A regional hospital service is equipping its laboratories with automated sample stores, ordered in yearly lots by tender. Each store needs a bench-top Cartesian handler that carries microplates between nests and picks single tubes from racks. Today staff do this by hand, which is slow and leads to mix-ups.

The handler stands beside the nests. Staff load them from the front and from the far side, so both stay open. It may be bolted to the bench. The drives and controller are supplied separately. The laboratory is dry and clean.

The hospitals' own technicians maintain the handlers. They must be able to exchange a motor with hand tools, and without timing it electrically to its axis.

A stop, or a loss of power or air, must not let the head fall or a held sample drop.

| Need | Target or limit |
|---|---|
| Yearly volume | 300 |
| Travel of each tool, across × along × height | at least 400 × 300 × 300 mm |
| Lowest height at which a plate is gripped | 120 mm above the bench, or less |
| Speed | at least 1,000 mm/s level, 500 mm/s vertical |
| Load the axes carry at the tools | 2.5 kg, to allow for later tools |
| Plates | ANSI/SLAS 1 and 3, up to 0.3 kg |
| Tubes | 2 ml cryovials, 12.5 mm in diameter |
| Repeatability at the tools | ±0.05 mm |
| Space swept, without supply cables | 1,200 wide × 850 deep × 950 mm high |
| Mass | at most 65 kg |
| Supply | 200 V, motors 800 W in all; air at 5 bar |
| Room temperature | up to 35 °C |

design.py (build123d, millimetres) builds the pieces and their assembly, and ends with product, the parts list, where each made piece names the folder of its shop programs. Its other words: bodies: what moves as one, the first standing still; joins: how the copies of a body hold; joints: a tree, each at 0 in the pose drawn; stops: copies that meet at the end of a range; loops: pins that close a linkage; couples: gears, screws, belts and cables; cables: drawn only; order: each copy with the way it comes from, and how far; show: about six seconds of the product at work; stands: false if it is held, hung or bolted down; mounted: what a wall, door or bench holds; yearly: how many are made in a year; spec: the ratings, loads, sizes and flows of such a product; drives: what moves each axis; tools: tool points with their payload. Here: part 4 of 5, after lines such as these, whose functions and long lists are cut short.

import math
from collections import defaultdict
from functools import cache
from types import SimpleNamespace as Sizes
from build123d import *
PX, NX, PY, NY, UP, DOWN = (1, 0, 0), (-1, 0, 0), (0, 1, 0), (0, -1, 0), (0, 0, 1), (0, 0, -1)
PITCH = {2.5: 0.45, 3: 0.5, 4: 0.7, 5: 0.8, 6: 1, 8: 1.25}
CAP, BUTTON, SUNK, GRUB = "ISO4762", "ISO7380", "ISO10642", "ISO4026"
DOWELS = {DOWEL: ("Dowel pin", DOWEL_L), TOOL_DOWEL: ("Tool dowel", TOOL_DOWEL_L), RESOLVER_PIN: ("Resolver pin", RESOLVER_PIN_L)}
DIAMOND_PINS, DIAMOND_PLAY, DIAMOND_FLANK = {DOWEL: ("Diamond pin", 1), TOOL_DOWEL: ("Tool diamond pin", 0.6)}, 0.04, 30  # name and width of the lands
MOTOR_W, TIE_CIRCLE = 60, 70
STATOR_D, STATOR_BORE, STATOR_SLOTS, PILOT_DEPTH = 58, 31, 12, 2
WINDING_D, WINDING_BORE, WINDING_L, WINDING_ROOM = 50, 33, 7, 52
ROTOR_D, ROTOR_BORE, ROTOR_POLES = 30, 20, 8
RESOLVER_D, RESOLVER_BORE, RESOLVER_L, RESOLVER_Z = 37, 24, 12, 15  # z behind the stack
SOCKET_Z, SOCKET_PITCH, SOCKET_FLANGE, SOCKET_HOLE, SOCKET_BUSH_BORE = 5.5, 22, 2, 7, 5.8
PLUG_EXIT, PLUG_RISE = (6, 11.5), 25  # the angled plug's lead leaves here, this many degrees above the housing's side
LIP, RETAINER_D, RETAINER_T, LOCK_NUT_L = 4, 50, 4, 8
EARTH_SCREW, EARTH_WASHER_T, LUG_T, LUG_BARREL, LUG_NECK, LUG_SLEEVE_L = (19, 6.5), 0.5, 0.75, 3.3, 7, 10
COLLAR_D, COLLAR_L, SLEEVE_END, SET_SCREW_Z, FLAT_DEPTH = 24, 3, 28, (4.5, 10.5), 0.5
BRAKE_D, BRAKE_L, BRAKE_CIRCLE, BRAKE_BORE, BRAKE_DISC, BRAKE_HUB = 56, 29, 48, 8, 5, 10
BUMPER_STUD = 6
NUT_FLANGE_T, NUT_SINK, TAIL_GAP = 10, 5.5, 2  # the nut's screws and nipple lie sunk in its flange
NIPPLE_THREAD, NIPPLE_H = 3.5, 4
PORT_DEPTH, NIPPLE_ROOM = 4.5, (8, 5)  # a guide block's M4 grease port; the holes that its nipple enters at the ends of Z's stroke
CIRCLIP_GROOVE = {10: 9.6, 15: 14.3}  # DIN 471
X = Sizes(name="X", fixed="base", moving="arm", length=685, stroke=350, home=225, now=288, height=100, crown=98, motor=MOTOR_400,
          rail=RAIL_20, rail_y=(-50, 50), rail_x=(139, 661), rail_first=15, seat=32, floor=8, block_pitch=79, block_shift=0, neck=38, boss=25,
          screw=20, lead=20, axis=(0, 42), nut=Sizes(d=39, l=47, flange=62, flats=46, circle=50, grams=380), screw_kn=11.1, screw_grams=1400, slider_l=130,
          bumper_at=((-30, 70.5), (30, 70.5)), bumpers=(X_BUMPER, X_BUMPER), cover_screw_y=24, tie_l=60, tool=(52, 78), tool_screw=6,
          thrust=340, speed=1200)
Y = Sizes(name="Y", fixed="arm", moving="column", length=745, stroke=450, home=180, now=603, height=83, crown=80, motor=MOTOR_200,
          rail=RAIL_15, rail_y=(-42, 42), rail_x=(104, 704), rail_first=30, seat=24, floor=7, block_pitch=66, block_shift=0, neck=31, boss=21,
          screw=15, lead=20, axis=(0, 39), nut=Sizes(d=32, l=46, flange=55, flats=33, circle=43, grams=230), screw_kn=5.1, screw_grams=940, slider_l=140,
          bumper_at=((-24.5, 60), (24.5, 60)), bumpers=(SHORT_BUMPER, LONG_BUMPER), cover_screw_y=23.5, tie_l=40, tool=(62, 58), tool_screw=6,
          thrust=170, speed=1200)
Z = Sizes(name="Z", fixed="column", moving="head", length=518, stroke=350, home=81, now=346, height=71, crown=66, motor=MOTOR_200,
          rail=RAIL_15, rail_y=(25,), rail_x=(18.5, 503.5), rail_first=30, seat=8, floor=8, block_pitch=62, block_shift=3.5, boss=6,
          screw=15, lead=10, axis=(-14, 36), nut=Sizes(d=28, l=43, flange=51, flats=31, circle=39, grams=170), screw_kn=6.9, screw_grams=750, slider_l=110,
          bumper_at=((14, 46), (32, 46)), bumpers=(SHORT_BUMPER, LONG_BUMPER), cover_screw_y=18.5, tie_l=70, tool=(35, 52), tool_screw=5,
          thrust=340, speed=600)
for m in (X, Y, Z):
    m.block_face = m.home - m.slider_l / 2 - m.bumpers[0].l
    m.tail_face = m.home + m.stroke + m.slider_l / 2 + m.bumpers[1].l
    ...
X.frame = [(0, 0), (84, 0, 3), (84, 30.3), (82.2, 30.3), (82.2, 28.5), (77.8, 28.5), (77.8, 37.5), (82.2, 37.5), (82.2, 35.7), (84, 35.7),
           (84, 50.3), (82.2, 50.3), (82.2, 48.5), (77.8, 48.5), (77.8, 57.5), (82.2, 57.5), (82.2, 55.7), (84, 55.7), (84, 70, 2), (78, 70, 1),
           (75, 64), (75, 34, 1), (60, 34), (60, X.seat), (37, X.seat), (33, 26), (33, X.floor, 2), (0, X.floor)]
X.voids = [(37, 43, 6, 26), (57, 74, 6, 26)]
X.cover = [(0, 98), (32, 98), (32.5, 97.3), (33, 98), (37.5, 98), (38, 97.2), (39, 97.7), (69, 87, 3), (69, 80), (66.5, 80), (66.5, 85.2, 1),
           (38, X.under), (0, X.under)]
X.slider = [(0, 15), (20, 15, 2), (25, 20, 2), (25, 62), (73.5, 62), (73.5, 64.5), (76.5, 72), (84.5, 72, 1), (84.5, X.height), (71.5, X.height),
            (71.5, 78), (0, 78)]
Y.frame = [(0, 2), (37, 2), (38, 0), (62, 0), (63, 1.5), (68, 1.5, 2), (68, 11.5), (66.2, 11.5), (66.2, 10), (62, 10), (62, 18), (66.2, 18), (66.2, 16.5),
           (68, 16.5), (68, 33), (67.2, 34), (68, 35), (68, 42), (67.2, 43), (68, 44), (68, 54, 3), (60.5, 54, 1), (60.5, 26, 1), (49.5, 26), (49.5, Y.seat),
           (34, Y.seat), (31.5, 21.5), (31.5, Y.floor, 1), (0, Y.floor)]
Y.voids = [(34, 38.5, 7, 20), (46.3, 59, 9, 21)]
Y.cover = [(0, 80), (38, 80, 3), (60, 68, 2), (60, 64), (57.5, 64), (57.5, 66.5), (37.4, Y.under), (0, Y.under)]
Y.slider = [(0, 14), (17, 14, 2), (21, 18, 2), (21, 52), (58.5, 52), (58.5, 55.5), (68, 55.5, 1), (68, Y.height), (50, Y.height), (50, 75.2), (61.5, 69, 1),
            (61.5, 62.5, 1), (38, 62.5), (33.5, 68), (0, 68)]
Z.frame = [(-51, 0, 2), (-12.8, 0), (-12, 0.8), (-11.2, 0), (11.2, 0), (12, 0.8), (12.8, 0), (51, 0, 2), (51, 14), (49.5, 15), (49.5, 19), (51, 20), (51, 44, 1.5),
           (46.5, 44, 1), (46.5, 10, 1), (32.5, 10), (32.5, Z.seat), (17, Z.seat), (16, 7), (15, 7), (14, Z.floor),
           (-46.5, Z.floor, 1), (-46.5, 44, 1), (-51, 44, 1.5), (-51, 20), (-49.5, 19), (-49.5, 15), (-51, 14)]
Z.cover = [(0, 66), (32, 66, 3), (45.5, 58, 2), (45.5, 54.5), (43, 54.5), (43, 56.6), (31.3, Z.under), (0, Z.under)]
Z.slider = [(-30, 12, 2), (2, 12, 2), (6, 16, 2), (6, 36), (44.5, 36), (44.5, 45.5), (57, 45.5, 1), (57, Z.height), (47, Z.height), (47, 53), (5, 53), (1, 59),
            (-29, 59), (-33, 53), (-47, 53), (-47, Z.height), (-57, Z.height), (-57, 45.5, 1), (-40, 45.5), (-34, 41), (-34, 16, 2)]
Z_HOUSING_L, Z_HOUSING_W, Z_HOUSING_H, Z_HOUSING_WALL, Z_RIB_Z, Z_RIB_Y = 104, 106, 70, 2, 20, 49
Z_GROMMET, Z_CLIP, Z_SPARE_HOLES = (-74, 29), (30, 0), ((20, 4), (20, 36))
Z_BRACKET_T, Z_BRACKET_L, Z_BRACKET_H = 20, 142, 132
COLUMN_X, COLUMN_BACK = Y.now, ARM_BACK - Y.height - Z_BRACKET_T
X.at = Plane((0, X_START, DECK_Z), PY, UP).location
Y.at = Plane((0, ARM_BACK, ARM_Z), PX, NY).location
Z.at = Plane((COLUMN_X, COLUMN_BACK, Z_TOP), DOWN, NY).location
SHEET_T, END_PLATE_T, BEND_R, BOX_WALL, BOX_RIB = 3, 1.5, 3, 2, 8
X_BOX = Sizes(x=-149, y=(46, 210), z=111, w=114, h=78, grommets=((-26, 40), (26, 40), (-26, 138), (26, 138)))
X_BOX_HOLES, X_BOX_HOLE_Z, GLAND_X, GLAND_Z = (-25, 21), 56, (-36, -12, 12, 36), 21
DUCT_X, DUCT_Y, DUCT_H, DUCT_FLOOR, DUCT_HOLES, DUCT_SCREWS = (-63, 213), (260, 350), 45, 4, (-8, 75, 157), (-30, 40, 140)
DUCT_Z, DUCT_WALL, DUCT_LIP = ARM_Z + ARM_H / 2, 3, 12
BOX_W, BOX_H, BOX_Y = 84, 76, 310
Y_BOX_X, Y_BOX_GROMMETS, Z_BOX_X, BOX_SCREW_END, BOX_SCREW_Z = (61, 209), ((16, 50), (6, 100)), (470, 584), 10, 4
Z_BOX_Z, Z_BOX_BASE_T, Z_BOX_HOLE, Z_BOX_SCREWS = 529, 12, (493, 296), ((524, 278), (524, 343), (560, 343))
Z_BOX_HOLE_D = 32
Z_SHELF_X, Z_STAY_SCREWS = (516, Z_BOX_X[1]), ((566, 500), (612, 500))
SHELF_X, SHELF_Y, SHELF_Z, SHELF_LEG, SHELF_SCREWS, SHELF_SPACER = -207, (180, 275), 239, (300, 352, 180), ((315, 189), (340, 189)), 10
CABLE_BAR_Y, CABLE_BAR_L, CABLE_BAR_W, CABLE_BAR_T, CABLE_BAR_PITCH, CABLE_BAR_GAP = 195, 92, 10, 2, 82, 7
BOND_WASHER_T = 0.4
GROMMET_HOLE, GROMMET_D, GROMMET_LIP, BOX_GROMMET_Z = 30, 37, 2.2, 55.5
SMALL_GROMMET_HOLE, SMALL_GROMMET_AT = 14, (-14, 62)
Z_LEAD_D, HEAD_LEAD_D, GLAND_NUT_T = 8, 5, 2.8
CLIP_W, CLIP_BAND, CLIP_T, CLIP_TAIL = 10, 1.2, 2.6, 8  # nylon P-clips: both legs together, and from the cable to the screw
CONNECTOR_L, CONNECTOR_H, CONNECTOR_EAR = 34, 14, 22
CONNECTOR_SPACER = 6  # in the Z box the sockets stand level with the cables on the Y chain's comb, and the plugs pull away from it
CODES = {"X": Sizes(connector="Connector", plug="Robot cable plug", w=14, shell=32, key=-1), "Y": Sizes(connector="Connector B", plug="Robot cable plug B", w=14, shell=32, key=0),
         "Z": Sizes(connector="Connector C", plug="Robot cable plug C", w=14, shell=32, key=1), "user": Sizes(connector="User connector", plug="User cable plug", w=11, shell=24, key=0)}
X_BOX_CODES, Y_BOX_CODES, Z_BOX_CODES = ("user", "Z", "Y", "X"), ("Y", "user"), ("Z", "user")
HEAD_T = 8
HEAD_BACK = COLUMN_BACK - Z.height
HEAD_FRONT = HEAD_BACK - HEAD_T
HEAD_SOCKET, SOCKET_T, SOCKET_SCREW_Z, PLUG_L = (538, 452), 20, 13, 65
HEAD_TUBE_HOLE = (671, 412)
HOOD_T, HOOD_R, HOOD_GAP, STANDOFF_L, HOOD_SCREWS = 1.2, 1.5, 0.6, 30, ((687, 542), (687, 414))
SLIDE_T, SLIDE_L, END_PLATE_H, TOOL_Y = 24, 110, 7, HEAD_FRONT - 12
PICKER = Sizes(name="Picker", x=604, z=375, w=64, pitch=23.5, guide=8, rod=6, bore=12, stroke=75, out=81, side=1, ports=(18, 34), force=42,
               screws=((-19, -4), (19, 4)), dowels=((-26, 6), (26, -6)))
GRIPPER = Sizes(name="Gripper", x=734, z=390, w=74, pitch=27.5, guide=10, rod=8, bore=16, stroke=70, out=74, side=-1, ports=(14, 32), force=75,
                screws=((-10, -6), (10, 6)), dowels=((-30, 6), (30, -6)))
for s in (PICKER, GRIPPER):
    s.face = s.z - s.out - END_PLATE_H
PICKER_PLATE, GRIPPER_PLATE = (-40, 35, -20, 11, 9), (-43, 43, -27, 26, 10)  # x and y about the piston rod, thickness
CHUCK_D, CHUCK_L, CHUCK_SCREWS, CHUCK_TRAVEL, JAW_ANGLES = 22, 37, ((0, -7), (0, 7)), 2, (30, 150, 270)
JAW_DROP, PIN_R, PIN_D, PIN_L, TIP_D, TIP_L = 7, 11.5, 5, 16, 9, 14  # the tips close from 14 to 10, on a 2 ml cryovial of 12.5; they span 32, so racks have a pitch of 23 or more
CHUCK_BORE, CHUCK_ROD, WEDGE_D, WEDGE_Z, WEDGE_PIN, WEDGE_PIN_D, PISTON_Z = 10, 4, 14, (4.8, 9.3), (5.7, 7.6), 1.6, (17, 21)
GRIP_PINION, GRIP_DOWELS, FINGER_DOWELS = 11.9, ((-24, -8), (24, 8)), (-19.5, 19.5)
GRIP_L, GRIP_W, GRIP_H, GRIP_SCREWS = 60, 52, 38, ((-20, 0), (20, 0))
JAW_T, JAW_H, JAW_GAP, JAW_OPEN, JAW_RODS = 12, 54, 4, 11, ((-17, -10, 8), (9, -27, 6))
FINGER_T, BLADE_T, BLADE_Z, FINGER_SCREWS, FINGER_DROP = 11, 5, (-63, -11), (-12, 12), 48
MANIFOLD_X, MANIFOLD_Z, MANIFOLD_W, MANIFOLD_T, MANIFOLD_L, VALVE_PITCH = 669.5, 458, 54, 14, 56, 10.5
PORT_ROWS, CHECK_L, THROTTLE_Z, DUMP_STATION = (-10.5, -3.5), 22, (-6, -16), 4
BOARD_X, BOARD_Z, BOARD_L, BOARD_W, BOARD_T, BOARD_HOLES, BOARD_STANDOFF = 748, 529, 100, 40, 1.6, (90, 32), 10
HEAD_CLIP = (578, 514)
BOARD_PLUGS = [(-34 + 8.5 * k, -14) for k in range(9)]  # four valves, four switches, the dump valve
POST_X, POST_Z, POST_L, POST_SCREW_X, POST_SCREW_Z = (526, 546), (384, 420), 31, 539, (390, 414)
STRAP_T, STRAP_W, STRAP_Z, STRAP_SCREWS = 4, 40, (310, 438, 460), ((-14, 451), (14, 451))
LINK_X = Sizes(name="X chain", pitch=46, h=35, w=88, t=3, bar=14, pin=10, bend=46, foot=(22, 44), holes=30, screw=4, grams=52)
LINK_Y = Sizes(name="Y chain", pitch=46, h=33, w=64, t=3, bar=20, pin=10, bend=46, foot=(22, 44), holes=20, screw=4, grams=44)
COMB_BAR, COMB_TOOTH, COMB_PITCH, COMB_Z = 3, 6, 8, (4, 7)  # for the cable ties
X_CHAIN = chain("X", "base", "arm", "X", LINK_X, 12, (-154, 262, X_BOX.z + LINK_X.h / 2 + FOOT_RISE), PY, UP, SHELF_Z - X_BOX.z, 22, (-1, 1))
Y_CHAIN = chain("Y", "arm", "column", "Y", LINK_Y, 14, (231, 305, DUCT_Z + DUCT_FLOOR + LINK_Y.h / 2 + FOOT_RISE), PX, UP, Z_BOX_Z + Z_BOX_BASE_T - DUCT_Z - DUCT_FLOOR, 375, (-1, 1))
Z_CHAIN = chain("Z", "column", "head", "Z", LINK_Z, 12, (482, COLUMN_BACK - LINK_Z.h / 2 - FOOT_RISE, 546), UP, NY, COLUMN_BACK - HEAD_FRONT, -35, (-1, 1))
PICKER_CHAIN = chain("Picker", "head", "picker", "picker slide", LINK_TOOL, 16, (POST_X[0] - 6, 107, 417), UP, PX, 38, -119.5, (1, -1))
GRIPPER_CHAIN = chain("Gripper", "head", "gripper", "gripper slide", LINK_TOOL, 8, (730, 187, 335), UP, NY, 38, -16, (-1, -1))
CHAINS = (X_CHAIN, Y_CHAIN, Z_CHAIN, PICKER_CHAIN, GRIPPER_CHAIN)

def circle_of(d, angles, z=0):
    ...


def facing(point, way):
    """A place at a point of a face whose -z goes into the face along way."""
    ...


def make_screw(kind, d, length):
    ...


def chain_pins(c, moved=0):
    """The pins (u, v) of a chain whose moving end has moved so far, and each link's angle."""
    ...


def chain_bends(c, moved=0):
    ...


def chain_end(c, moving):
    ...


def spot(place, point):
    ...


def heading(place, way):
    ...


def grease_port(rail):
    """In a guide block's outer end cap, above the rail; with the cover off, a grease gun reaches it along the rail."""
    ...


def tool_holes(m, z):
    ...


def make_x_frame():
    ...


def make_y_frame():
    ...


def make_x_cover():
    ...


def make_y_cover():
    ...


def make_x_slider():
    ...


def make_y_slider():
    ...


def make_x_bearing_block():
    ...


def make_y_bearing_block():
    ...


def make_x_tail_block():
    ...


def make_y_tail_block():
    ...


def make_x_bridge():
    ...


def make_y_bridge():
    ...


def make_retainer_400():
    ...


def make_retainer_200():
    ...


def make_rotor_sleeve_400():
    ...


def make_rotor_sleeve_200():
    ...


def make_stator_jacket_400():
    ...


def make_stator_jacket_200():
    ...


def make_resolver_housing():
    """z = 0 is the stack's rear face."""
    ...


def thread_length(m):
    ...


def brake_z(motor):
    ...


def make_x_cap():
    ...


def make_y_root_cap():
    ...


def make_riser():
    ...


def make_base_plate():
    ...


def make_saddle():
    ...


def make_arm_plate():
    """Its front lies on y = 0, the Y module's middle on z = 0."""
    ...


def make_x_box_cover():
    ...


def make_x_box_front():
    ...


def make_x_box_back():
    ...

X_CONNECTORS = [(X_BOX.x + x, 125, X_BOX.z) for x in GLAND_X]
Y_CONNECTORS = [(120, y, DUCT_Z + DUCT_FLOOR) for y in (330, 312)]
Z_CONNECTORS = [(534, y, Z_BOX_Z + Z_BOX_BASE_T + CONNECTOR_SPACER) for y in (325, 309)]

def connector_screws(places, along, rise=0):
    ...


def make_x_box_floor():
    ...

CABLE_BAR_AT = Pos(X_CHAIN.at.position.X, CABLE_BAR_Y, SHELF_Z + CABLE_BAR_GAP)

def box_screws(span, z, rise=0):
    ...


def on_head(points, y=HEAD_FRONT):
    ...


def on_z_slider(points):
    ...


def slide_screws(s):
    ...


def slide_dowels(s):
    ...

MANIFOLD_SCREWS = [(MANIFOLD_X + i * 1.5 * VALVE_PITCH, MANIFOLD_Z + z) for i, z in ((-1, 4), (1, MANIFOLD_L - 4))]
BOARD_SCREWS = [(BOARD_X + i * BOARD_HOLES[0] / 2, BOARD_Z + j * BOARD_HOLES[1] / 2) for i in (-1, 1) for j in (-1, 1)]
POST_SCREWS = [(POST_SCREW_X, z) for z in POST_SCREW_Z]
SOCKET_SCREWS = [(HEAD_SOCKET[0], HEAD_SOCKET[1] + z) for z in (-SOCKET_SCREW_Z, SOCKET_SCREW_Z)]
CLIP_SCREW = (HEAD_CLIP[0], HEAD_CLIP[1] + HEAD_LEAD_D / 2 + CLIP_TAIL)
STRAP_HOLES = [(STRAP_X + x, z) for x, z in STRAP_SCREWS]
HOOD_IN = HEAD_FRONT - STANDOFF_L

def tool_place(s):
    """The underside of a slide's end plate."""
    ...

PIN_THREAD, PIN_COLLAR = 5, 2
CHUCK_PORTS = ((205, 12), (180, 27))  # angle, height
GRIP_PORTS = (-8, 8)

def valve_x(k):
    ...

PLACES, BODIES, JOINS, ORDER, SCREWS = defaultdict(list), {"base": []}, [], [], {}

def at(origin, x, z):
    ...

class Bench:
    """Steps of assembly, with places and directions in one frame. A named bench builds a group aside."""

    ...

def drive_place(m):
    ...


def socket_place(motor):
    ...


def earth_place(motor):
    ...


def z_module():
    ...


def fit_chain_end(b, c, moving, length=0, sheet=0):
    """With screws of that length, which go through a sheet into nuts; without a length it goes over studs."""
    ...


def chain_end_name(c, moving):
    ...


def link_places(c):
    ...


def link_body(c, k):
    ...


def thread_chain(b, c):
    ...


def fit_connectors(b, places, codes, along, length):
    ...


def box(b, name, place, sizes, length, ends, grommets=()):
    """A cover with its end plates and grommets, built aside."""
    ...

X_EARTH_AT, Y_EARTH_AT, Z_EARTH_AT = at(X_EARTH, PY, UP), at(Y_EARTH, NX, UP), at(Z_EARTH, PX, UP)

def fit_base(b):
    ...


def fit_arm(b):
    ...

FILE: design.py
def fit_column(b):
    b.take(z_module(), NY)
    b.inside(Y.at * Pos(Y.now, 0, Y.height)).screw(CAP, 6, 20, tool_holes(Y, Z_BRACKET_T - 9), DOWN)
    stay = b.aside("Z box stay")
    stay.put("Z box bracket")
    base, = stay.put("Z box base", way=UP)
    stay.grommet("Floor grommet", (*Z_BOX_HOLE, Z_BOX_Z), UP, base, travel=16)
    stay.screw(BUTTON, 4, 12, [(x, y, Z_BOX_Z - SHEET_T) for x, y in Z_BOX_SCREWS], UP)
    stay.put("Connector spacer", *[Pos(p) for p in connector_screws(Z_CONNECTORS, PX, -CONNECTOR_SPACER)], way=UP, travel=10)
    fit_connectors(stay, Z_CONNECTORS, Z_BOX_CODES, NX, 12)
    stay.earth(Z_EARTH_AT, 10)
    fit_chain_end(stay, Y_CHAIN, True, 10)
    fit_chain_end(stay, Z_CHAIN, False, 12, SHEET_T)
    b.take(stay, PY)
    b.screw(BUTTON, 4, 10, [(x, COLUMN_BACK + SHEET_T, z) for x, z in Z_STAY_SCREWS], NY)
    b.take(box(b, "Z", Pos(Z_BOX_X[0], BOX_Y, Z_BOX_Z), (BOX_W, BOX_H), Z_BOX_X[1] - Z_BOX_X[0], ("Box blind end", "Box chain end"))[0], UP)
    b.bond(box_screws(Z_BOX_X, Z_BOX_Z, BOX_WALL), NY)


def switch_points(s):
    return [(s.x, TOOL_Y - SLIDE_T / 2 + 3, s.z + z) for z in (21, s.stroke + 17)]


def fit_slide(b, s):
    place, moving = Pos(s.x, TOOL_Y, s.z), s.name.lower()
    s.by = b.lay(f"{s.name} slide body", place) + b.lay(f"{s.name} slide rods", place, body=moving)
    b.step(s.by + b.lay(f"{s.name} slide plate", tool_place(s), body=moving) + b.lay(f"{s.name} switch", *[Pos(p) for p in switch_points(s)]), NY)
    b.screw(CAP, 4, 30, on_head(slide_screws(s), HEAD_FRONT - SLIDE_T), PY)
    return b.inside(tool_place(s), moving)


CHUCK_AT = Pos(0, 0, -PICKER_PLATE[4] - CHUCK_L)
GRIP_AT = Pos(0, 0, -GRIPPER_PLATE[4])
FINGER_SIDES = ("right", "left")


def elbow_places():
    return [CHUCK_AT * Rot(0, 0, angle) * at((CHUCK_D / 2 + 0.5, 0, z), PY, PX) for angle, z in CHUCK_PORTS]


def fit_picker(b):
    tool = fit_slide(b, PICKER)
    unit = tool.aside("picker")
    chuck = unit.inside(CHUCK_AT)
    jaws = [chuck.inside(Rot(0, 0, angle), f"picker jaw {k + 1}") for k, angle in enumerate(JAW_ANGLES)]
    chuck.step(chuck.lay("Picker body") + chuck.lay("Picker piston", body="picker piston") + [jaw.lay("Picker jaw")[0] for jaw in jaws])
    for jaw in jaws:
        pin, = jaw.put("Picker pin", Pos(PIN_R, 0, -JAW_DROP), way=DOWN, travel=8)
        jaw.put("Picker tip", Pos(PIN_R, 0, -JAW_DROP - PIN_COLLAR), way=DOWN, travel=20, join=(pin, "press"))
    plate, = unit.put("Picker plate", way=UP)
    unit.tool_dowels([(x, y, 0) for x, y in PICKER.dowels], DOWN, plate)
    unit.screw(SUNK, 3, 16, [(x, y, 0) for x, y in CHUCK_SCREWS], DOWN)
    tool.take(unit, DOWN)
    tool.screw(CAP, 4, 10, [(x, y, 4.5 - PICKER_PLATE[4]) for x, y in PICKER.screws], UP, travel=70)
    for place in elbow_places():
        tool.inside(place).put("Air elbow", way=UP, travel=6)
    fit_chain_end(b, PICKER_CHAIN, True, 6)

def fit_gripper(b):
    tool = fit_slide(b, GRIPPER)
    carrier = tool.aside("gripper plate")
    plate, = carrier.put("Gripper plate")
    carrier.tool_dowels([(x, y, 0) for x, y in GRIPPER.dowels], DOWN, plate)
    carrier.inside(GRIP_AT).tool_dowels([(x, y, 0) for x, y in GRIP_DOWELS], UP, plate)
    tool.take(carrier, DOWN)
    tool.screw(CAP, 4, 10, [(x, y, 5 - GRIPPER_PLATE[4]) for x, y in GRIPPER.screws], UP)
    grip = tool.inside(GRIP_AT).aside("gripper")
    reach = GRIP_L / 2 + JAW_GAP + JAW_T
    jaws = [grip.lay("Gripper jaw", Rot(0, 0, turn) * Pos(reach, 0, 0), body=f"{side} finger")[0] for side, turn in zip(FINGER_SIDES, (0, 180))]
    grip.step(grip.lay("Gripper body") + grip.lay("Gripper pinion", Pos(0, 0, JAW_RODS[1][1] - 4), body="gripper pinion") + jaws)
    for side, way in zip(FINGER_SIDES, (1, -1)):
        jaw = grip.inside(Pos(way * reach, 0, -FINGER_DROP), f"{side} finger")
        blade = jaw.aside(f"{side} finger")
        piece, = blade.put(f"{side.title()} finger")
        blade.tool_dowels([(0, y, 0) for y in FINGER_DOWELS], (way, 0, 0), piece)
        jaw.take(blade, (way, 0, 0), 40)
        jaw.screw(CAP, 4, 16, [(way * (FINGER_T - 4.5), y, 0) for y in FINGER_SCREWS], (-way, 0, 0))
    tool.take(grip, DOWN)
    tool.inside(GRIP_AT).screw(CAP, 4, 45, [(x, y, -GRIP_H) for x, y in GRIP_SCREWS], UP)
    fit_chain_end(b, GRIPPER_CHAIN, True, 6)


BOARD_AT = at((BOARD_X, HEAD_FRONT - BOARD_STANDOFF, BOARD_Z), PX, NY)
HEAD_SOCKET_AT = Pos(*on_head([HEAD_SOCKET], HEAD_BACK))
MANIFOLD_AT = Pos(MANIFOLD_X, HEAD_FRONT, MANIFOLD_Z)


def fit_head(b):
    head = b.aside("head")
    plate, = head.put("Head plate")
    for s in (PICKER, GRIPPER):
        head.tool_dowels(on_head(slide_dowels(s)), PY, plate)
    fit_picker(head)
    fit_gripper(head)
    head.put("Chain post", way=NY)
    head.screw(CAP, 3, 25, on_head(POST_SCREWS, HEAD_FRONT - POST_L + 12), PY)
    fit_chain_end(head, PICKER_CHAIN, False, 6)
    strap = head.aside("chain strap")
    strap.put("Chain strap")
    fit_chain_end(strap, GRIPPER_CHAIN, False, 6)
    head.take(strap, PY)
    head.screw(BUTTON, 4, 10, on_head(STRAP_HOLES, HEAD_BACK + STRAP_T), NY)
    fit_chain_end(head, Z_CHAIN, True, 8)
    head.step(head.lay("Head socket", HEAD_SOCKET_AT) + head.lay("Head plug", HEAD_SOCKET_AT), PY)
    head.screw(CAP, 3, 25, on_head(SOCKET_SCREWS, HEAD_BACK + SOCKET_T), NY)
    *stations, dump = [MANIFOLD_AT * Pos(valve_x(k), 0, 0) for k in range(DUMP_STATION + 1)]
    head.step(head.lay("Valve manifold", MANIFOLD_AT) + head.lay("Valve", *[place * Pos(0, -MANIFOLD_T, 0) for place in stations])
              + head.lay("Dump valve", dump * Pos(0, -MANIFOLD_T, 0)) + head.lay("Check valve block", *stations)
              + head.lay("Speed controller", *[place * facing((0, -MANIFOLD_T, z), PY) for place in stations for z in THROTTLE_Z]), NY)
    head.screw(CAP, 3, 20, on_head(MANIFOLD_SCREWS, HEAD_FRONT - MANIFOLD_T), PY)
    for piece, points, d, length in (("Board standoff", BOARD_SCREWS, 3, 12), ("Cover standoff", HOOD_SCREWS, 4, 16)):
        head.put(piece, *[facing(p, PY) for p in on_head(points)], way=NY)
        head.screw(BUTTON, d, length, on_head(points, HEAD_BACK), NY)
    head.put("Head lead clip", at(*on_head([HEAD_CLIP]), UP, NY), way=NY)
    head.screw(BUTTON, 4, 8, on_head([CLIP_SCREW], HEAD_FRONT - CLIP_T), PY)
    head.put("Head board", BOARD_AT, way=NY)
    head.screw(BUTTON, 3, 6, on_head(BOARD_SCREWS, HEAD_FRONT - BOARD_STANDOFF - BOARD_T), PY)
    b.take(head, NY)
    b.screw(CAP, 5, 12, on_head(on_z_slider(tool_holes(Z, 0)), HEAD_FRONT + 4), PY)


LINE = Bench("base")
fit_base(LINE)
fit_arm(LINE.inside(body="arm"))
fit_column(LINE.inside(body="column"))
fit_head(LINE.inside(body="head"))
for c in CHAINS:
    thread_chain(LINE, c)
LINE.put("Head cover", way=NY, body="head")
LINE.screw(BUTTON, 4, 8, on_head(HOOD_SCREWS, HOOD_IN - HOOD_T), PY, body="head")


# ======== Cables and tubes. A stop is (body, point) or (body, point, direction).
CABLES = []
BLACK, GREY, BLUE, WHITE, EARTH = "black rubber", "grey plastic", "#1f4fb4 plastic", "white plastic", "green-yellow plastic"
COIL, COIL_TURNS = (-252, 142), 3
ROBOT_CABLE_D, LEAD_D, TUBE_D = 10, 7, 4
PLUGS = ((-282, -44, 262), (-236, -50, 274), (-208, -2, 284), (-158, 14, 284))  # x, y, the way it points
UNIONS = (((420, 124, 440), -62), ((445, 112, 431), -72), ((457, 124, 437), -66), ((430, 99, 398), -97), ((432, 112, 454), -58), ((447, 99, 394), -100))
TUBE_EXITS = ((483, 95, 485), (472, 106, 483), (477, 97, 489), (470, 105, 498), (455, 97, 494), (451, 97, 475))  # the tubes leave the Z chain's moving end by its open front
BUNDLE = ((0, -7.5), (0, 0), (0, 7.5), (6.5, -3.8), (6.5, 3.8), (-5.8, -6.3), (-5.8, -2.1), (-5.8, 2.1), (-5.8, 6.3), (-9.5, -2.1), (-9.5, 2.1))
FREE_ARC = ((-138, 176, 312), (-121, 213, 356), (-98, 265, 394), (-60, 290, 422), (5, 290, 424), (62, 289, 424))


def cable(d, finish, *runs):
    stops = [stop for run in runs for stop in run]
    points = [Vector(stop[1]) for stop in stops]
    through = []
    for k, stop in enumerate(stops):
        before, after = points[k] - points[max(k - 1, 0)], points[min(k + 1, len(stops) - 1)] - points[k]
        way = Vector(stop[2]) if len(stop) > 2 else sum((v.normalized() for v in (before, after) if v.length), Vector())
        through.append([stop[0], [round(v, 2) for v in points[k]], [round(v, 3) for v in way.normalized()]])
    CABLES.append({"d": d, "finish": finish, "through": through})


def by(body, *points):
    return [(body, p) for p in points]


def straight(body, point, way):
    return [(body, point, way)]


def in_chain(c, lane, leave=True):
    lanes = [(c.fixed, chain_end(c, False), -c.link.foot[1])] + [(link_body(c, k), place, c.link.pitch / 2) for k, place in enumerate(link_places(c))]
    return [(body, spot(place, (x, lane, 0)), heading(place, PX)) for body, place, x in lanes + leave * [(c.moving, chain_end(c, True), c.link.foot[1])]]


def in_bundle(body, points, k):
    stops = []
    for n, p in enumerate(points):
        way = (Vector(points[min(n + 1, len(points) - 1)]) - Vector(points[max(n - 1, 0)])).normalized()
        side = way.cross(Vector(-0.6, -0.3, 0.75)).normalized()
        stops.append((body, Vector(p) + way.cross(side) * BUNDLE[k][0] + side * BUNDLE[k][1], way))
    return stops


def coil(radius, top, low, turns, start, sway):
    """Clockwise from above, sinking to the floor."""
    count, points = round(8 * turns), []
    for n in range(count + 1):
        angle, left = math.radians(start - 45 * n), 1 - n / count
        r = radius + 7 * math.sin(0.6 * n + sway)
        points.append((COIL[0] + r * math.cos(angle), COIL[1] + r * math.sin(angle), low + left * (top - low + 9 * math.sin(angle + sway))))
    return by("base", *points)


def plug_face(connector, along, side, across=0):
    return Vector(connector) + Vector(along) * side * CONNECTOR_L / 2 + Vector(UP).cross(Vector(along)) * across + Vector(0, 0, 10)


def motor_plug_place(m):
    return m.at * drive_place(m) * socket_place(m.motor) * Rot(0, 0, m.plug_turn)


def socket_face(m):
    place = motor_plug_place(m) * Pos(PLUG_EXIT[0], 0, PLUG_EXIT[1]) * Rot(0, -PLUG_RISE, 0)
    return straight(m.fixed, spot(place, (0, 0, 0)), heading(place, NX))


def into_lug(body, place):
    return [(body, spot(place, (x, 0, EARTH_WASHER_T + LUG_BARREL / 2)), heading(place, NX)) for x in (LUG_NECK + LUG_SLEEVE_L, LUG_NECK)]


def trunk(k, lane):
    comb = straight("arm", spot(chain_end(X_CHAIN, True), (LINK_X.foot[1] + COMB_BAR + COMB_TOOTH, lane, 0)), NY)
    under_bar = [("arm", spot(CABLE_BAR_AT, (-lane, i * CABLE_BAR_W / 2, -CABLE_BAR_GAP / 2)), NY) for i in (1, -1)]
    return in_chain(X_CHAIN, lane) + comb + under_bar + by("arm", spot(CABLE_BAR_AT, (5 - 0.7 * lane, -30, 22))) + in_bundle("arm", FREE_ARC, k)


def into_z_box(lane, connector, across=0):
    """Through the Y chain, over its comb and straight into a socket."""
    face, comb = plug_face(connector, PX, 1, across), spot(chain_end(Y_CHAIN, True), (LINK_Y.foot[1], 0, 0))
    return in_chain(Y_CHAIN, lane, leave=False) + straight("column", (comb[0], face.Y, face.Z), NX) + straight("column", face, NX)


def lay_robot_cables():
    for k, (connector, (px, py, angle)) in enumerate(zip(X_CONNECTORS, PLUGS)):
        x, z = connector[0], X_BOX.z + GLAND_Z
        plug = Pos(px, py, 8) * Rot(0, 0, angle)
        LINE.put(CODES[X_BOX_CODES[k]].plug, plug, way=UP)
        cable(ROBOT_CABLE_D, BLACK, straight("base", plug_face(connector, PY, -1), NY), straight("base", (x, 58, z), NY), straight("base", (x, 22, z), NY),
              by("base", (x, 4 - k, 114), (x - 5, 8 - 6 * k, 80 - 10 * k)), coil(94 + 11.5 * k, 72 - 6 * k, 5, COIL_TURNS - 0.25, 260, 1.7 * k),
              straight("base", spot(plug, (-30, 0, -1)), heading(plug, PX)), straight("base", spot(plug, (0, 0, 0)), heading(plug, PX)))


def lay_motor_leads():
    x, z = X_BOX.x + X_BOX_HOLES[1], X_BOX.z + X_BOX_HOLE_Z
    cable(9, GREY, straight("base", plug_face(X_CONNECTORS[3], PY, 1), PY), by("base", (-116, 166, 144)), straight("base", (-121, 142, z), NY), straight("base", (x, 60, z), NY),
          straight("base", (x, 38, z), NY), straight("base", (x, 30, z), NY), straight("base", (-108, 9, z + 1), (1, 0, 0.2)), by("base", (-89, 27, z + 8), (-78, 46, 179), (-62, 60, 170)), socket_face(X))
    for k, across in enumerate((3.5, -3.5)):
        cable(LEAD_D, BLACK, straight("base", plug_face(X_CONNECTORS[2], PY, 1, -across), PY), trunk(k + 3, -30 + 8 * k), straight("arm", plug_face(Y_CONNECTORS[0], PX, -1, across), PX))
        cable(LEAD_D, BLACK, straight("base", plug_face(X_CONNECTORS[1], PY, 1, -across), PY), trunk(k, -14 + 8 * k), by("arm", (125, 298 - 7.5 * k, 428), (160, 308 - 8 * k, 436)),
              into_z_box(20 - 8 * k, Z_CONNECTORS[0], across))
    z = DUCT_Z + DUCT_FLOOR + BOX_GROMMET_Z
    cable(8, GREY, straight("arm", plug_face(Y_CONNECTORS[0], PX, 1), PX), by("arm", (163, 333, 440), (135, 322, z)), straight("arm", (70, BOX_Y, z), NX),
          straight("arm", (54, BOX_Y, z), NX), by("arm", (38, 290, z + 2), (45, 261, 462), (46, 252, 438)), straight("arm", (43, 252, 400), DOWN), socket_face(Y))
    clip = spot(Z.at, (Z_CLIP[0], Z_CLIP[1] + Z_LEAD_D / 2 + CLIP_TAIL, -Z_LEAD_D / 2 - CLIP_BAND))
    cable(Z_LEAD_D, BLACK, straight("column", plug_face(Z_CONNECTORS[0], PX, -1), NX), by("column", (491, 308, 576)), straight("column", (517, 291, 595), PX), straight("column", (574, 296, 591), PX),
          straight("column", (590, 296, 591), PX), by("column", (612, 272, 604), (617, 226, 648)), straight("column", clip, UP), by("column", (622, 226, 742), (630, 236, 782)),
          straight("column", spot(Z.at, (*Z_GROMMET, -6)), NY), straight("column", spot(Z.at, (*Z_GROMMET, 8)), NY), socket_face(Z))
    for m in (X, Y, Z):  # from the socket, three phases to the windings and a screened lead to the resolver
        rear = m.at * drive_place(m) * Pos(0, 0, m.motor.end)
        for y, finish in ((-1.8, "red plastic"), (0, WHITE), (1.8, BLACK)):
            cable(1.7, finish, by(m.fixed, *[spot(rear, (x, y, SOCKET_Z - 0.8)) for x in (-MOTOR_W / 2 - 7.5, -WINDING_D / 2)]))
        cable(1.5, GREY, by(m.fixed, *[spot(rear, (x, 0, z)) for x, z in ((-MOTOR_W / 2 - 7.5, SOCKET_Z + 1), (-MOTOR_W / 2, SOCKET_Z + 1.4), (-26.5, SOCKET_Z + 1.9), (-23, WINDING_L + 0.9), (-18, WINDING_L + 1.1), (-14.5, RESOLVER_Z - 3))]))
        lug = m.at * drive_place(m) * earth_place(m.motor)
        plug, side = motor_plug_place(m), 1 if m is Z else -1
        cable(1.7, EARTH, straight(m.fixed, spot(plug, (0, 6 * side, 8.5)), heading(plug, (0, side, 0))), by(m.fixed, spot(rear, (-MOTOR_W / 2 - 5, 9, 31))), into_lug(m.fixed, lug))
    cable(1.7, EARTH, straight("base", plug_face(X_CONNECTORS[2], PY, -1, 5), NY), into_lug("base", X_EARTH_AT))
    cable(1.7, EARTH, straight("arm", plug_face(Y_CONNECTORS[0], PX, 1, 5), PX), into_lug("arm", Y_EARTH_AT))
    cable(1.7, EARTH, straight("column", plug_face(Z_CONNECTORS[0], PX, -1, 5), NX), into_lug("column", Z_EARTH_AT))
    for y in (-2, 2):  # the brake's two leads
        cable(1.7, "yellow plastic", by("column", *[spot(Z.at * drive_place(Z), (x, y - 3, z)) for x, z in (
            (-BRAKE_D / 2, brake_z(Z.motor) + 16), (-36, brake_z(Z.motor) + 6), (-36, Z.motor.end + SOCKET_Z + 7.8))]))


def droop(k):
    x, y = Z_BOX_HOLE[0] + 10.5 - 4.2 * k, Z_BOX_HOLE[1] - 4
    return straight("column", (x, y, 535), DOWN) + by("column", (x, 280, 508), (x, 250, 497), (x, 222, 491), (x, 202, 496))


def lay_user_cable():
    cable(LEAD_D, BLACK, straight("base", plug_face(X_CONNECTORS[0], PY, 1), PY), by("base", (-178, 175, 138)), trunk(2, 2), straight("arm", plug_face(Y_CONNECTORS[1], PX, -1), PX))
    cable(LEAD_D, BLACK, straight("arm", plug_face(Y_CONNECTORS[1], PX, 1), PX), into_z_box(4, Z_CONNECTORS[1]))
    cable(LEAD_D, BLACK, straight("column", plug_face(Z_CONNECTORS[1], PX, -1), NX), straight("column", (491, 302, 535), (-0.45, -0.1, -0.9)),
          by("column", (473, 289, 509), (461, 255, 498), (461, 222, 491), (461, 202, 496)), in_chain(Z_CHAIN, 21),
          by("head", (469, 104, 440), (474, 108, 412), (474, 129, 402)), straight("head", spot(HEAD_SOCKET_AT, (-PLUG_L, SOCKET_T / 2, -18)), UP))
    cable(HEAD_LEAD_D, BLACK, straight("head", spot(HEAD_SOCKET_AT, (0, 0, 0)), NY), straight("head", spot(HEAD_SOCKET_AT, (0, -HEAD_T, 0)), NY), by("head", (541, 121, 470), (556, 121, 500)),
          straight("head", *on_head([HEAD_CLIP], HEAD_FRONT - HEAD_LEAD_D / 2 - CLIP_BAND), PX), by("head", (602, 113, 524), (640, 110, 531)),
          straight("head", spot(BOARD_AT, (-BOARD_L / 2, 0, 4.5)), PX))
    *coils, dump = [(MANIFOLD_X + valve_x(k), HEAD_FRONT - MANIFOLD_T - 8, MANIFOLD_Z + MANIFOLD_L - 8) for k in range(DUMP_STATION + 1)]
    ends = coils + [(x, y - 2, z + 11) for s in (PICKER, GRIPPER) for x, y, z in switch_points(s)] + [dump]
    for k, (plug, (x, y, z)) in enumerate(zip(BOARD_PLUGS, ends)):
        start = spot(BOARD_AT, (*plug, 8))
        lane = 514 + k if x < BOARD_X - BOARD_L / 2 else 504
        way = NX if x < start[0] else PX
        cable(2, BLACK if (x, y, z) in (*coils, dump) else GREY, straight("head", start, NY), straight("head", (start[0] + 4 * way[0], 104, start[2]), way), straight("head", (x - 8 * way[0], 103, lane), way),
              straight("head", (x, 102, z + 8), DOWN) if k > 3 else [], straight("head", (x, y, z), DOWN))


def manifold_port(k, row, top=False):
    """Supply and exhaust are on top; the working lines leave under the check valve blocks."""
    return straight("head", spot(MANIFOLD_AT, (valve_x(k), PORT_ROWS[row], MANIFOLD_L if top else -CHECK_L)), DOWN)


def lay_supply_tubes():
    unions = [at(centre, PY, (-math.cos(math.radians(angle)), 0, math.sin(math.radians(angle)))) for centre, angle in UNIONS]
    for union in sorted(unions, key=lambda place: -place.position.Y):
        LINE.put("Tube union", union, way=NY, body="head")
    for k, union in enumerate(unions):
        x, y, z = spot(union, (0, 0, 19))
        finish, way, hole = BLUE if k < 4 else BLACK, heading(union, UP), (X_BOX.x - 4.5 + 4.5 * (k % 3), 175 + 5 * (k // 3))
        cable(TUBE_D, finish, coil(48 + 6 * k, 58, 2, 2, 60 - 9 * k, k)[::-1], straight("base", (*hole, X_BOX.z - 4), UP), by("base", (hole[0] - 8, 196, 127)),
              trunk(k + 5, 10 + 4.5 * k), by("arm", (125, 285 - 4.2 * (k % 3), 416 + 5 * (k // 3))), in_chain(Y_CHAIN, -2 - 4.2 * k), by("column", (520, 294 - 4.2 * (k % 4), 561 + 5 * (k // 4))),
              droop(k), in_chain(Z_CHAIN, -14 + 4.3 * k + 5 * (k > 3), leave=False), by("head", TUBE_EXITS[k]), straight("head", spot(union, (0, 0, -19)), way),
              straight("head", spot(union, (0, 0, 19)), way), by("head", (x + (2 if z > 400 else 14), y, z - (34 if z > 400 else 14)), (482, 118, 380 + 3 * k),
              *[(u, 119 + 4.5 * (k % 2), v + rise * (k // 2)) for u, v, rise in ((522, 428, 7), (552, 466, 7), (574, 495, 4.3), (604, 504, 4.5), (636, 526, 8))]),
              manifold_port(k if k < 4 else 3 * (k - 4), k > 3, True))


def lay_tool_tubes():
    for row, side in enumerate((1, -1)):
        y, front = (HEAD_FRONT - depths[row] for depths in ((10.5, 3.5), (20, 15.5)))
        elbow = tool_place(PICKER) * elbow_places()[row]
        cable(TUBE_D, WHITE, manifold_port(1, row), by("head", (657, y - 5, 410), (642, front - 7, 412)), *[straight("head", (639, front, z), UP) for z in (444, 482)],
              by("head", (628, front, 495), (582, front, 492), (566, y, 481), (560, y, 448), (525, y, 428), (484 - 12 * row, 126, 402),
              (462 - 20 * row, 120, 358), (488 - 6 * row, 112, 342 - 8 * row), (516, 107 - 2.3 * side, 366)), in_chain(PICKER_CHAIN, 2.3 * side),
              by("picker", (555, 90 + 4 * row, 257 - 2 * row), spot(elbow, (30, -15 * row, 23))), straight("picker", spot(elbow, (14, 0, 8)), heading(elbow, NX)))
        x, z = HEAD_TUBE_HOLE[0] + 2.3 * side, HEAD_TUBE_HOLE[1]
        port = spot(tool_place(GRIPPER) * GRIP_AT, (GRIP_PORTS[row], GRIP_W / 2, -24.5))
        cable(TUBE_D, WHITE, manifold_port(2, row), straight("head", (x, HEAD_FRONT + 4, z - 2 * row), (0, 1, -0.4)),
              by("head", (x + 10, 168, 404), (x + 44, 200, 398 + 2 * side), (x + 73, 203, 368), (765 + 2.3 * side, 189, 301), (749, 187, 286 - 2.3 * side), (731 - 2.3 * side, 187, 299)),
              in_chain(GRIPPER_CHAIN, 2.3 * side), by("gripper", (port[0] - 7 * row, 153, 286), (port[0] - 2 * row, 151, 279)), straight("gripper", port, NY))
        for s, valve in ((PICKER, 0), (GRIPPER, 3)):
            round_standoff = straight("head", (MANIFOLD_X + valve_x(valve) - 1, TOOL_Y + 3, HOOD_SCREWS[1][1] + 3), DOWN) if s is GRIPPER and row == 0 else []
            cable(TUBE_D, WHITE, manifold_port(valve, row), round_standoff, straight("head", (s.x + s.side * s.w / 2, TOOL_Y + 5, s.z + s.ports[row]), (-s.side, 0, 0)))


lay_robot_cables()
lay_motor_leads()
lay_user_cable()
lay_supply_tubes()
lay_tool_tubes()


# ======== The list of pieces
PLATE, EXTRUDED, STEEL, STAINLESS = "aluminium 6061-T6", "aluminium 6063-T6", "mild steel S235", "stainless steel 304"
MADE = {
    (PLATE, "aluminium"): ("Riser", "Base plate", "X bearing block", "Y bearing block", "Z bearing block", "X tail block", "Y tail block", "Z tail block", "X bridge", "Y bridge",
                           "Resolver housing", "Brake spacer", "Arm plate", "Z bracket", "Z box base", "Head plate", "Chain post", "Picker plate", "Gripper plate", "Right finger", "Left finger"),
    (EXTRUDED, "aluminium"): ("X frame", "Y frame", "Z frame", "X cover", "Y cover", "Z cover", "X slider", "Y slider", "Z slider", "Z motor housing", "Duct",
                              "X box cover", "Y box cover", "Z box cover", "Stator jacket 400", "Stator jacket 200"),
    ("aluminium A356", "#a4a6ab paint"): ("Saddle",),
    ("steel C45", "blackened steel"): ("Retainer 400", "Retainer 200", "Rotor sleeve 400", "Rotor sleeve 200"),
    ("steel C45", "grey steel"): ("Brake plate",),
    (STEEL, "zinc steel"): ("X box floor", "X chain bracket", "Z box bracket", "Chain strap", "Box blind end", "Cable bar"),
    (STEEL, "black paint"): ("X box front", "X box back", "Box end", "Box chain end"),
    (STAINLESS, "stainless steel"): ("Head cover",),
    ("stainless steel 303", "stainless steel"): ("Picker pin",),
    ("ABS", "#79aec4 plastic"): ("X cap", "Y root cap", "Y tip cap", "Z top cap", "Z foot cap"),
    ("FR4", "green"): ("Head board",),
}
PIECES = {name: {"folder": name.lower().replace(" ", "_"), "material": material, "finish": finish} for (material, finish), names in MADE.items() for name in names}
PIECES |= {name: {"bought": f"{kind} M{d}x{length}", "finish": "zinc steel"} for name, (kind, d, length) in SCREWS.items()}


def thread(male, d, start, end, pitch=None):
    return {"male": male, "d": d, "pitch": pitch or PITCH[d], "from": list(start), "to": list(end)}


def buy(name, unit, material, finish, grams, *threads, **more):
    PIECES[name] = {"bought": unit, "material": material, "finish": finish, "grams": round(grams, 2), **({"threads": list(threads)} if threads else {}), **more}

def buy_module_parts(m):
    rail, motor, length, race = m.rail, m.motor, m.rail_x[1] - m.rail_x[0], "bearing steel"
    unit = f"profile rail and carriage {rail.w}, standard, {length:.0f} long, {rail.kn} kN"
    buy(f"{m.name} rail", unit, race, "ground steel", rail.kg_m * length)
    holes = [(i * rail.holes[0] / 2, j * rail.holes[1] / 2) for i in (-1, 1) for j in (-1, 1)]
    buy(f"{m.name} guide block", unit, race, "ground steel", rail.grams, *[thread(False, rail.screw, (*p, rail.top), (*p, rail.top - rail.deep)) for p in holes],
        thread(False, 4, grease_port(rail), (rail.block_l / 2 - PORT_DEPTH, 0, rail.port)))
    unit = f"ball screw and nut {m.screw} x {m.lead}, thread {thread_length(m):.0f} long, {m.screw_kn} kN"
    buy(f"{m.name} ball screw", unit, race, "bright steel", m.screw_grams, thread(True, m.screw, (0, 0, 0), (0, 0, -thread_length(m)), m.lead),
        thread(True, motor.bearing[1], (0, 0, motor.seat - 1.5), (0, 0, motor.start - COLLAR_L), 1))
    buy(f"{m.name} ball nut", unit, race, "grey steel", m.nut.grams, thread(False, m.screw, (0, 0, -NUT_FLANGE_T), (0, 0, m.nut.l - NUT_FLANGE_T), m.lead),
        thread(False, 4, (0, m.nut.circle / 2, NUT_SINK - NUT_FLANGE_T), (0, m.nut.circle / 2, -0.4)))
    unit = f"frameless torque motor {STATOR_D} x {motor.stack}, bore {ROTOR_BORE}, {motor.torque} N m, {motor.watts} W, 200 V"  # an AC servo's stator and rotor
    buy(f"Stator stack {motor.watts}", unit, "laminated silicon steel", "blackened steel", 12 * motor.stack)
    buy(f"Windings {motor.watts}", unit, "copper, potted", "copper", 75 + 3 * motor.stack)
    buy(f"Magnet rotor {motor.watts}", unit, "steel ring with neodymium magnets", "nickel", 2.9 * motor.stack)
    d = motor.bearing[1]
    buy(f"Lock nut M{d}", f"slotted ring or lock nut M{d}x1, 4 slots, {motor.nut_d} x {LOCK_NUT_L}", "steel", "blackened steel", d, thread(False, d, (0, 0, 0), (0, 0, LOCK_NUT_L), 1))
    for bearing, unit in ((motor.bearing, "angular contact ball bearing {} A, {} x {} x {}, matched back to back (DB), light preload"), (motor.tail, "BEARING {}")):
        for part, share in (("inner", 0.3), ("outer", 0.65)):
            buy(f"Bearing {bearing[0]} {part} ring", unit.format(*bearing), race, "steel", share * bearing[2])
    d = motor.tail[1]
    buy(f"Circlip {d}", f"shaft circlip DIN 471 {d} x 1, groove {CIRCLIP_GROOVE[d]} x 1.1", "spring steel", "blackened steel", 0.5, flexible=True)
    for size in m.bumpers:
        buy(f"Bumper {size.l}", f"urethane stop buffer {size.d} x {size.l}, 90 Shore A, M4 stud", "rubber", "#c9a23a rubber", 0.6 + size.d ** 2 * size.l / 1100, thread(True, 4, (0, 0, 0), (0, 0, -BUMPER_STUD)))


for m in (X, Y, Z):
    buy_module_parts(m)
for c in CHAINS:
    unit = f"cable chain {c.link.w} x {c.link.h}, pitch {c.link.pitch}"
    for name in (f"{c.link.name} link", chain_end_name(c, False), chain_end_name(c, True)):
        buy(name, unit, "PA6-GF30", "black plastic", c.link.grams * (1 if name.endswith("link") else 0.6))
for s in (PICKER, GRIPPER):
    unit = f"guided air cylinder, bore {s.bore}, stroke {s.stroke}, 10 bar, with two 24 V switches"
    buy(f"{s.name} slide body", unit, "aluminium", "aluminium", 5 * s.w)
    buy(f"{s.name} slide rods", unit, "hardened steel", "chrome", 1.9 * s.guide ** 2)
    buy(f"{s.name} switch", unit, "PBT", "black plastic", 3)
    buy(f"{s.name} slide plate", unit, "steel", "nickel" if s is PICKER else "bronze", s.w, *[thread(False, 4, (*p, 0), (*p, END_PLATE_H)) for p in s.screws])
CHUCK_UNIT, GRIP_UNIT = f"three-jaw gripper, air cylinder with wedge, bore {CHUCK_BORE}, 8 N a jaw", "wide parallel gripper, twin air cylinder with rack and pinion, stroke 30, 45 N"
buy("Picker body", CHUCK_UNIT, "aluminium", "aluminium", 38, *[thread(False, 3, (*p, CHUCK_L), (*p, CHUCK_L - 8)) for p in CHUCK_SCREWS],
    *[thread(False, 5, *[circle_of(CHUCK_D + grow, [angle], z)[0] for grow in (1, -7.2)]) for angle, z in CHUCK_PORTS])
buy("Picker piston", CHUCK_UNIT, "steel", "steel", 7)
buy("Picker jaw", CHUCK_UNIT, "steel", "steel", 4, thread(False, 3, (PIN_R, 0, -JAW_DROP), (PIN_R, 0, -0.8)))
buy("Picker tip", f"silicone end cap {PIN_D} x {TIP_L}", "silicone", "#e2501e rubber", 0.7)
buy("Gripper body", GRIP_UNIT, "aluminium", "aluminium", 260)
buy("Gripper pinion", GRIP_UNIT, "steel", "steel", 7)
buy("Gripper jaw", GRIP_UNIT, "aluminium and steel", "aluminium", 110, *[thread(False, 4, (0, y, -FINGER_DROP), (-JAW_T, y, -FINGER_DROP)) for y in FINGER_SCREWS])
buy("Air elbow", "miniature push-in elbow M5 for 4 mm tube, 10 bar", "PBT and brass", "#e6dcbc plastic", 3, thread(True, 5, (0, 0, 0), (0, 0, -3.5)))
buy("Tube union", "push-in straight union, 4 mm tube, 10 bar", "PBT", WHITE, 4)
for name, finish, grams in (("Valve manifold", "aluminium", 100), ("Valve", "light grey plastic", 16), ("Dump valve", "light grey plastic", 16),
                            ("Check valve block", "aluminium", 8), ("Speed controller", "nickel", 1.5)):
    buy(name, "manifold with four pneumatic solenoid valves 5/2 and a 3/2 dump valve, 24 V DC, 0.35 W, pilot check valves and meter-out speed controllers", "aluminium", finish, grams)
buy("Grease nipple", "funnel-type grease nipple DIN 3405 A, M4", "steel", "zinc steel", 0.8, thread(True, 4, (0, 0, 0), (0, 0, -NIPPLE_THREAD)))
for name, grams in (("Resolver stator", 55), ("Resolver rotor", 20)):
    buy(name, "frameless resolver size 15, one pole pair", "laminated silicon steel", "copper", grams)
for name, finish, grams in (("Brake body", "zinc steel", 305), ("Brake disc", "black", 25)):
    buy(name, f"spring-applied brake 1 N m, 24 V, bore {BRAKE_BORE}, {BRAKE_D} x {BRAKE_L}", STEEL, finish, grams)
buy("Brake key", "parallel key DIN6885 A 2 x 2 x 8, steel C45", "steel C45", "steel", 0.3)
buy("Bracket spacer", f"aluminium round spacer M5 x {SHELF_SPACER}, plain, outside 10", "aluminium", "aluminium", 1.5)
buy("Cable bar spacer", f"brass round spacer M3 x {CABLE_BAR_GAP}, plain, outside 7", "brass", "brass", 1.8)
buy("Connector spacer", f"brass round spacer M3 x {CONNECTOR_SPACER}, plain, outside 7", "brass", "brass", 1.5)
for name, d, length, flats in (("Board standoff", 3, BOARD_STANDOFF, 5.5), ("Cover standoff", 4, STANDOFF_L, 7)):
    deep = min(10, length / 2)
    buy(name, f"brass hexagon spacer M{d} x {length}, tapped at both ends", "brass", "brass", 0.006 * length * flats ** 2,
        thread(False, d, (0, 0, 0), (0, 0, deep)), thread(False, d, (0, 0, length), (0, 0, length - deep)))
buy("Slot nut", "slide-in T-slot nut M5, slot 5", "steel", "zinc steel", 2.5, thread(False, 5, (0, 0, 0.8), (0, 0, -3.7)))
for name, panel in (("Blind grommet", BOX_WALL), ("Lead grommet", Z_HOUSING_WALL), ("End plate blind grommet", END_PLATE_T), ("End plate grommet", END_PLATE_T)):
    buy(name, f"rubber grommet for a {GROMMET_HOLE} mm hole, {GROMMET_HOLE} x 24, {panel} mm panel", "rubber", BLACK, 4.2, flexible=True)
buy("Small grommet", f"slit rubber grommet for a {SMALL_GROMMET_HOLE} mm hole, {SMALL_GROMMET_HOLE} x {Z_LEAD_D}, {END_PLATE_T} mm panel", "rubber", BLACK, 0.9, flexible=True)
buy("Floor grommet", f"rubber grommet for a {Z_BOX_HOLE_D} mm hole, {Z_BOX_HOLE_D} x {Z_BOX_HOLE_D - 3}, {Z_BOX_BASE_T} mm panel", "rubber", BLACK, 3, flexible=True)
buy("Cable gland", "black nylon cable gland M16 x 1.5 for 10 mm cable", "PA6", "black plastic", 6.4, thread(True, 16, (0, 0, 0), (0, 0, -8), 1.5))
buy("Gland nut", "hex lock nut M16x1.5, 19 across flats, 2.8 high", "brass", "nickel", 2.5, thread(False, 16, (0, 0, 0), (0, 0, GLAND_NUT_T), 1.5))
for name, d in (("Z lead clip", Z_LEAD_D), ("Head lead clip", HEAD_LEAD_D)):
    buy(name, f"nylon P-clip {d} mm, {CLIP_W} wide, M4, black", "PA6", "black plastic", 0.7, flexible=True)
for name, material, finish, grams in (("Earth lug", "copper, tinned", "tin", 0.6), ("Earth lug sleeve", "pvc", "red plastic", 0.1)):
    buy(name, "crimp ring terminal M4, red, 0.5-1.5 mm2", material, finish, grams)
buy("Earth washer", "serrated lock washer DIN 6798 A, M4, 8 x 0.5", "spring steel", "zinc steel", 0.2)
buy("Bonding washer", f"serrated lock washer DIN 6798 A, M3, 6 x {BOND_WASHER_T}", "spring steel", "zinc steel", 0.06)
buy("Edge trim", f"edge protector clip for {DUCT_WALL} mm sheet", "PVC", "#e6dcbc plastic", 1, flexible=True)
SERVO_POLES = "4 power poles 250 V 9 A, 2 for a brake, 6 and the screen in a shielded insert"
for name, code in CODES.items():
    poles = "10 poles, 24 V 2 A" if name == "user" else f"coding {'ABC'[code.key + 1]}, {SERVO_POLES}"
    buy(code.connector, f"keyed plug and socket with foot, {poles}", "PA6", WHITE, code.w - 2)
    buy(code.plug, f"keyed cable plug with hood, {poles}", "PA6", "black plastic", code.shell + 3)
for name, way in (("Motor socket", "across"), ("Z motor socket", "along")):
    buy(name, f"keyed socket and angled plug, lead {way} the axis, {SERVO_POLES}", "PA6", "black plastic", 6)
for name, finish in (("Head socket", "nickel"), ("Head plug", "black plastic")):
    buy(name, "circular socket on a foot with elbow plug, 10 poles, 24 V 2 A", "zinc", finish, 30)
for d, (name, land) in DIAMOND_PINS.items():
    buy(name, f"diamond locating pin {d} x {DOWELS[d][1]}, shank m6, head {d - DIAMOND_PLAY} over lands of {land}", "hardened steel", "ground steel", 0.005 * d * d * DOWELS[d][1])
PIECES |= {name: {"bought": f"ISO2338 {d}x{length}"} for d, (name, length) in DOWELS.items()}
PIECES |= {"Nylon-insert nut": {"bought": "ISO10511 M4", "finish": "zinc steel"}, "Clinch stud": {"bought": "STUD M4x12", "finish": "zinc steel"}}

# ======== Motion
JOINTS, STOPS, COUPLES, DRIVES, LOOPS = [], [], [], [], []


def joint(name, kind, on, moves, point, axis, span=None, **more):
    JOINTS.append({"name": name, "type": kind, "on": on, "moves": moves, "at": list(point), "axis": list(axis), **({"range": list(span)} if span else {}), **more})


def geared(follows, drive, ratio, between):
    COUPLES.append({"follows": follows, "drive": drive, "ratio": ratio, "between": between, "unit": True})


for m in (X, Y, Z):
    sign = -1 if m is Z else 1  # Z counts upward
    point, axis = spot(m.at, (m.now, *m.axis)), heading(m.at, (sign, 0, 0))
    ends = [sign * (m.home + x - m.now) for x in (0, m.stroke)]
    joint(m.name, "slide", m.fixed, m.moving, point, axis, sorted(ends))
    joint(f"{m.name} screw", "hinge", m.fixed, f"{m.name} screw", point, axis)
    geared(f"{m.name} screw", m.name, -360 / m.lead, m.pair)  # the motor turns the screw and the slide follows, not the other way round
    STOPS += [{"joint": m.name, "at": end, "between": [m.slider_copy, bumper]} for end, bumper in zip(ends, m.stops)]
    DRIVES.append({"joint": m.name, "by": m.by, "rated": m.thrust, "peak": 3 * m.thrust, "speed": m.speed, "brake": m is Z})
for s in (PICKER, GRIPPER):
    body = s.name.lower()
    joint(f"{body} slide", "slide", "head", body, (s.x, TOOL_Y, s.z), UP, (0, s.stroke))
    DRIVES.append({"joint": f"{body} slide", "by": s.by, "rated": s.force, "peak": s.force, "speed": 300})  # lifting, at 5 bar; the speed controllers set the speed
for k, angle in enumerate(JAW_ANGLES):
    place = tool_place(PICKER) * CHUCK_AT * Rot(0, 0, angle)
    joint(f"picker jaw {k + 1}", "slide", "picker", f"picker jaw {k + 1}", spot(place, (PIN_R, 0, 0)), heading(place, NX), (0, CHUCK_TRAVEL))
    LOOPS.append({"between": ["picker piston", f"picker jaw {k + 1}"], "type": "slot", "at": list(spot(place, (WEDGE_PIN[0], 0, WEDGE_PIN[1]))),
                  "axis": list(heading(place, PY)), "along": list(heading(place * Rot(0, -45, 0), PX))})
joint("picker piston", "slide", "picker", "picker piston", spot(tool_place(PICKER) * CHUCK_AT, (0, 0, PISTON_Z[0])), UP, (0, CHUCK_TRAVEL))
for side, way in zip(FINGER_SIDES, (PX, NX)):
    joint(f"{side} finger", "slide", "gripper", f"{side} finger", spot(tool_place(GRIPPER) * GRIP_AT, (0, 0, -GRIP_H / 2)), way, (-JAW_GAP, JAW_OPEN))
joint("gripper pinion", "hinge", "gripper", "gripper pinion", (GRIPPER.x, TOOL_Y, GRIPPER.face), UP)
geared("gripper pinion", "right finger", 1 / math.radians(GRIP_PINION / 2), ["Gripper pinion-1", "Gripper jaw-1"])
geared("left finger", "gripper pinion", math.radians(GRIP_PINION / 2), ["Gripper jaw-2", "Gripper pinion-1"])
DRIVES += [{"joint": "picker piston", "by": ["Picker body-1", "Picker piston-1"], "rated": 24, "peak": 24, "speed": 30},  # 33 N at 5 bar, less the wedge's friction
           {"joint": "right finger", "by": ["Gripper body-1", "Gripper jaw-1"], "rated": 45, "peak": 45, "speed": 50}]
for c in CHAINS:
    pins, axis = [spot(c.at, (u, 0, v)) for u, v in chain_pins(c)[0]], heading(c.at, PY)
    for k, bend in reversed(list(enumerate(chain_bends(c)))):
        joint(link_body(c, k), "hinge", link_body(c, k + 1), link_body(c, k), pins[k + 1], axis, (round(-bend - 1.5, 2), round(c.link.bend - bend, 2)), limp=True)
    LOOPS.append({"between": [link_body(c, 0), c.fixed], "at": list(pins[0]), "axis": list(axis)})


def show(*legs):
    pose, moves = defaultdict(float), []
    for seconds, goal in legs:
        chains = [c for c in CHAINS if c.joint in goal]
        count, start = max([math.ceil(abs(goal[c.joint] - pose[c.joint]) / (0.42 * c.link.pitch)) for c in chains] + [1]), pose.copy()
        for n in range(1, count + 1):
            move = {name: start[name] + (to - start[name]) * n / count for name, to in goal.items()}
            pose |= move
            for c in chains:
                move |= {link_body(c, k): now - drawn for k, (now, drawn) in enumerate(zip(chain_bends(c, move[c.joint]), chain_bends(c))) if 0 < k < c.count - 1}
            moves.append({"move": {name: round(value, 3) for name, value in move.items()}, "seconds": round(seconds / count, 3), "steady": True})
    return moves


SHOW = show((0.6, {"Z": 90, "picker slide": 70, "right finger": 10}), (1.0, {"X": 220, "Y": -170}), (0.6, {"Z": -70}), (0.25, {"right finger": -1.6}), (0.6, {"Z": 130}),
            (1.0, {"X": -40, "Y": -300}), (0.5, {"Z": -20}), (0.25, {"right finger": 0}), (0.6, {"Z": 60, "picker slide": 0, "gripper slide": 65}),
            (0.6, {"X": 60, "Y": -120}), (0.4, {"Z": -60}), (0.2, {"picker piston": 1}), (0.8, {"X": 0, "Y": 0, "Z": 0, "gripper slide": 0}), (0.2, {"picker piston": 0}))


def copies(name, piece):
    return [place * piece for place in PLACES[name]]


def screws(name):
    return copies(name, make_screw(*SCREWS[name]))


if __name__ == "__main__":
    assembly = Compound(children=[
        *copies("Riser", make_riser()),  # Riser
        *copies("Base plate", make_base_plate()),  # Base plate
        *copies("X frame", make_x_frame()),  # X frame
        *copies("X slider", make_x_slider()),  # X slider
        *copies("X bearing block", make_x_bearing_block()),  # X bearing block
        *copies("Retainer 400", make_retainer_400()),  # Retainer 400
        *copies("X tail block", make_x_tail_block()),  # X tail block
        *copies("Rotor sleeve 400", make_rotor_sleeve_400()),  # Rotor sleeve 400
        *copies("Resolver housing", make_resolver_housing()),  # Resolver housing
        *copies("Stator jacket 400", make_stator_jacket_400()),  # Stator jacket 400
        *copies("X bridge", make_x_bridge()),  # X bridge
        *copies("X cover", make_x_cover()),  # X cover
        *copies("X cap", make_x_cap()),  # X cap
        *copies("X box floor", make_x_box_floor()),  # X box floor
        *copies("X box cover", make_x_box_cover()),  # X box cover
        *copies("X box front", make_x_box_front()),  # X box front
        *copies("X box back", make_x_box_back()),  # X box back
        *copies("Saddle", make_saddle()),  # Saddle
        *copies("Arm plate", make_arm_plate()),  # Arm plate
        *copies("Y frame", make_y_frame()),  # Y frame
        *copies("Y slider", make_y_slider()),  # Y slider
        *copies("Y bearing block", make_y_bearing_block()),  # Y bearing block
        *copies("Retainer 200", make_retainer_200()),  # Retainer 200
        *copies("Y tail block", make_y_tail_block()),  # Y tail block
        *copies("Rotor sleeve 200", make_rotor_sleeve_200()),  # Rotor sleeve 200
        *copies("Stator jacket 200", make_stator_jacket_200()),  # Stator jacket 200
        *copies("Y bridge", make_y_bridge()),  # Y bridge
        *copies("Y cover", make_y_cover()),  # Y cover
        *copies("Y root cap", make_y_root_cap()),  # Y root cap
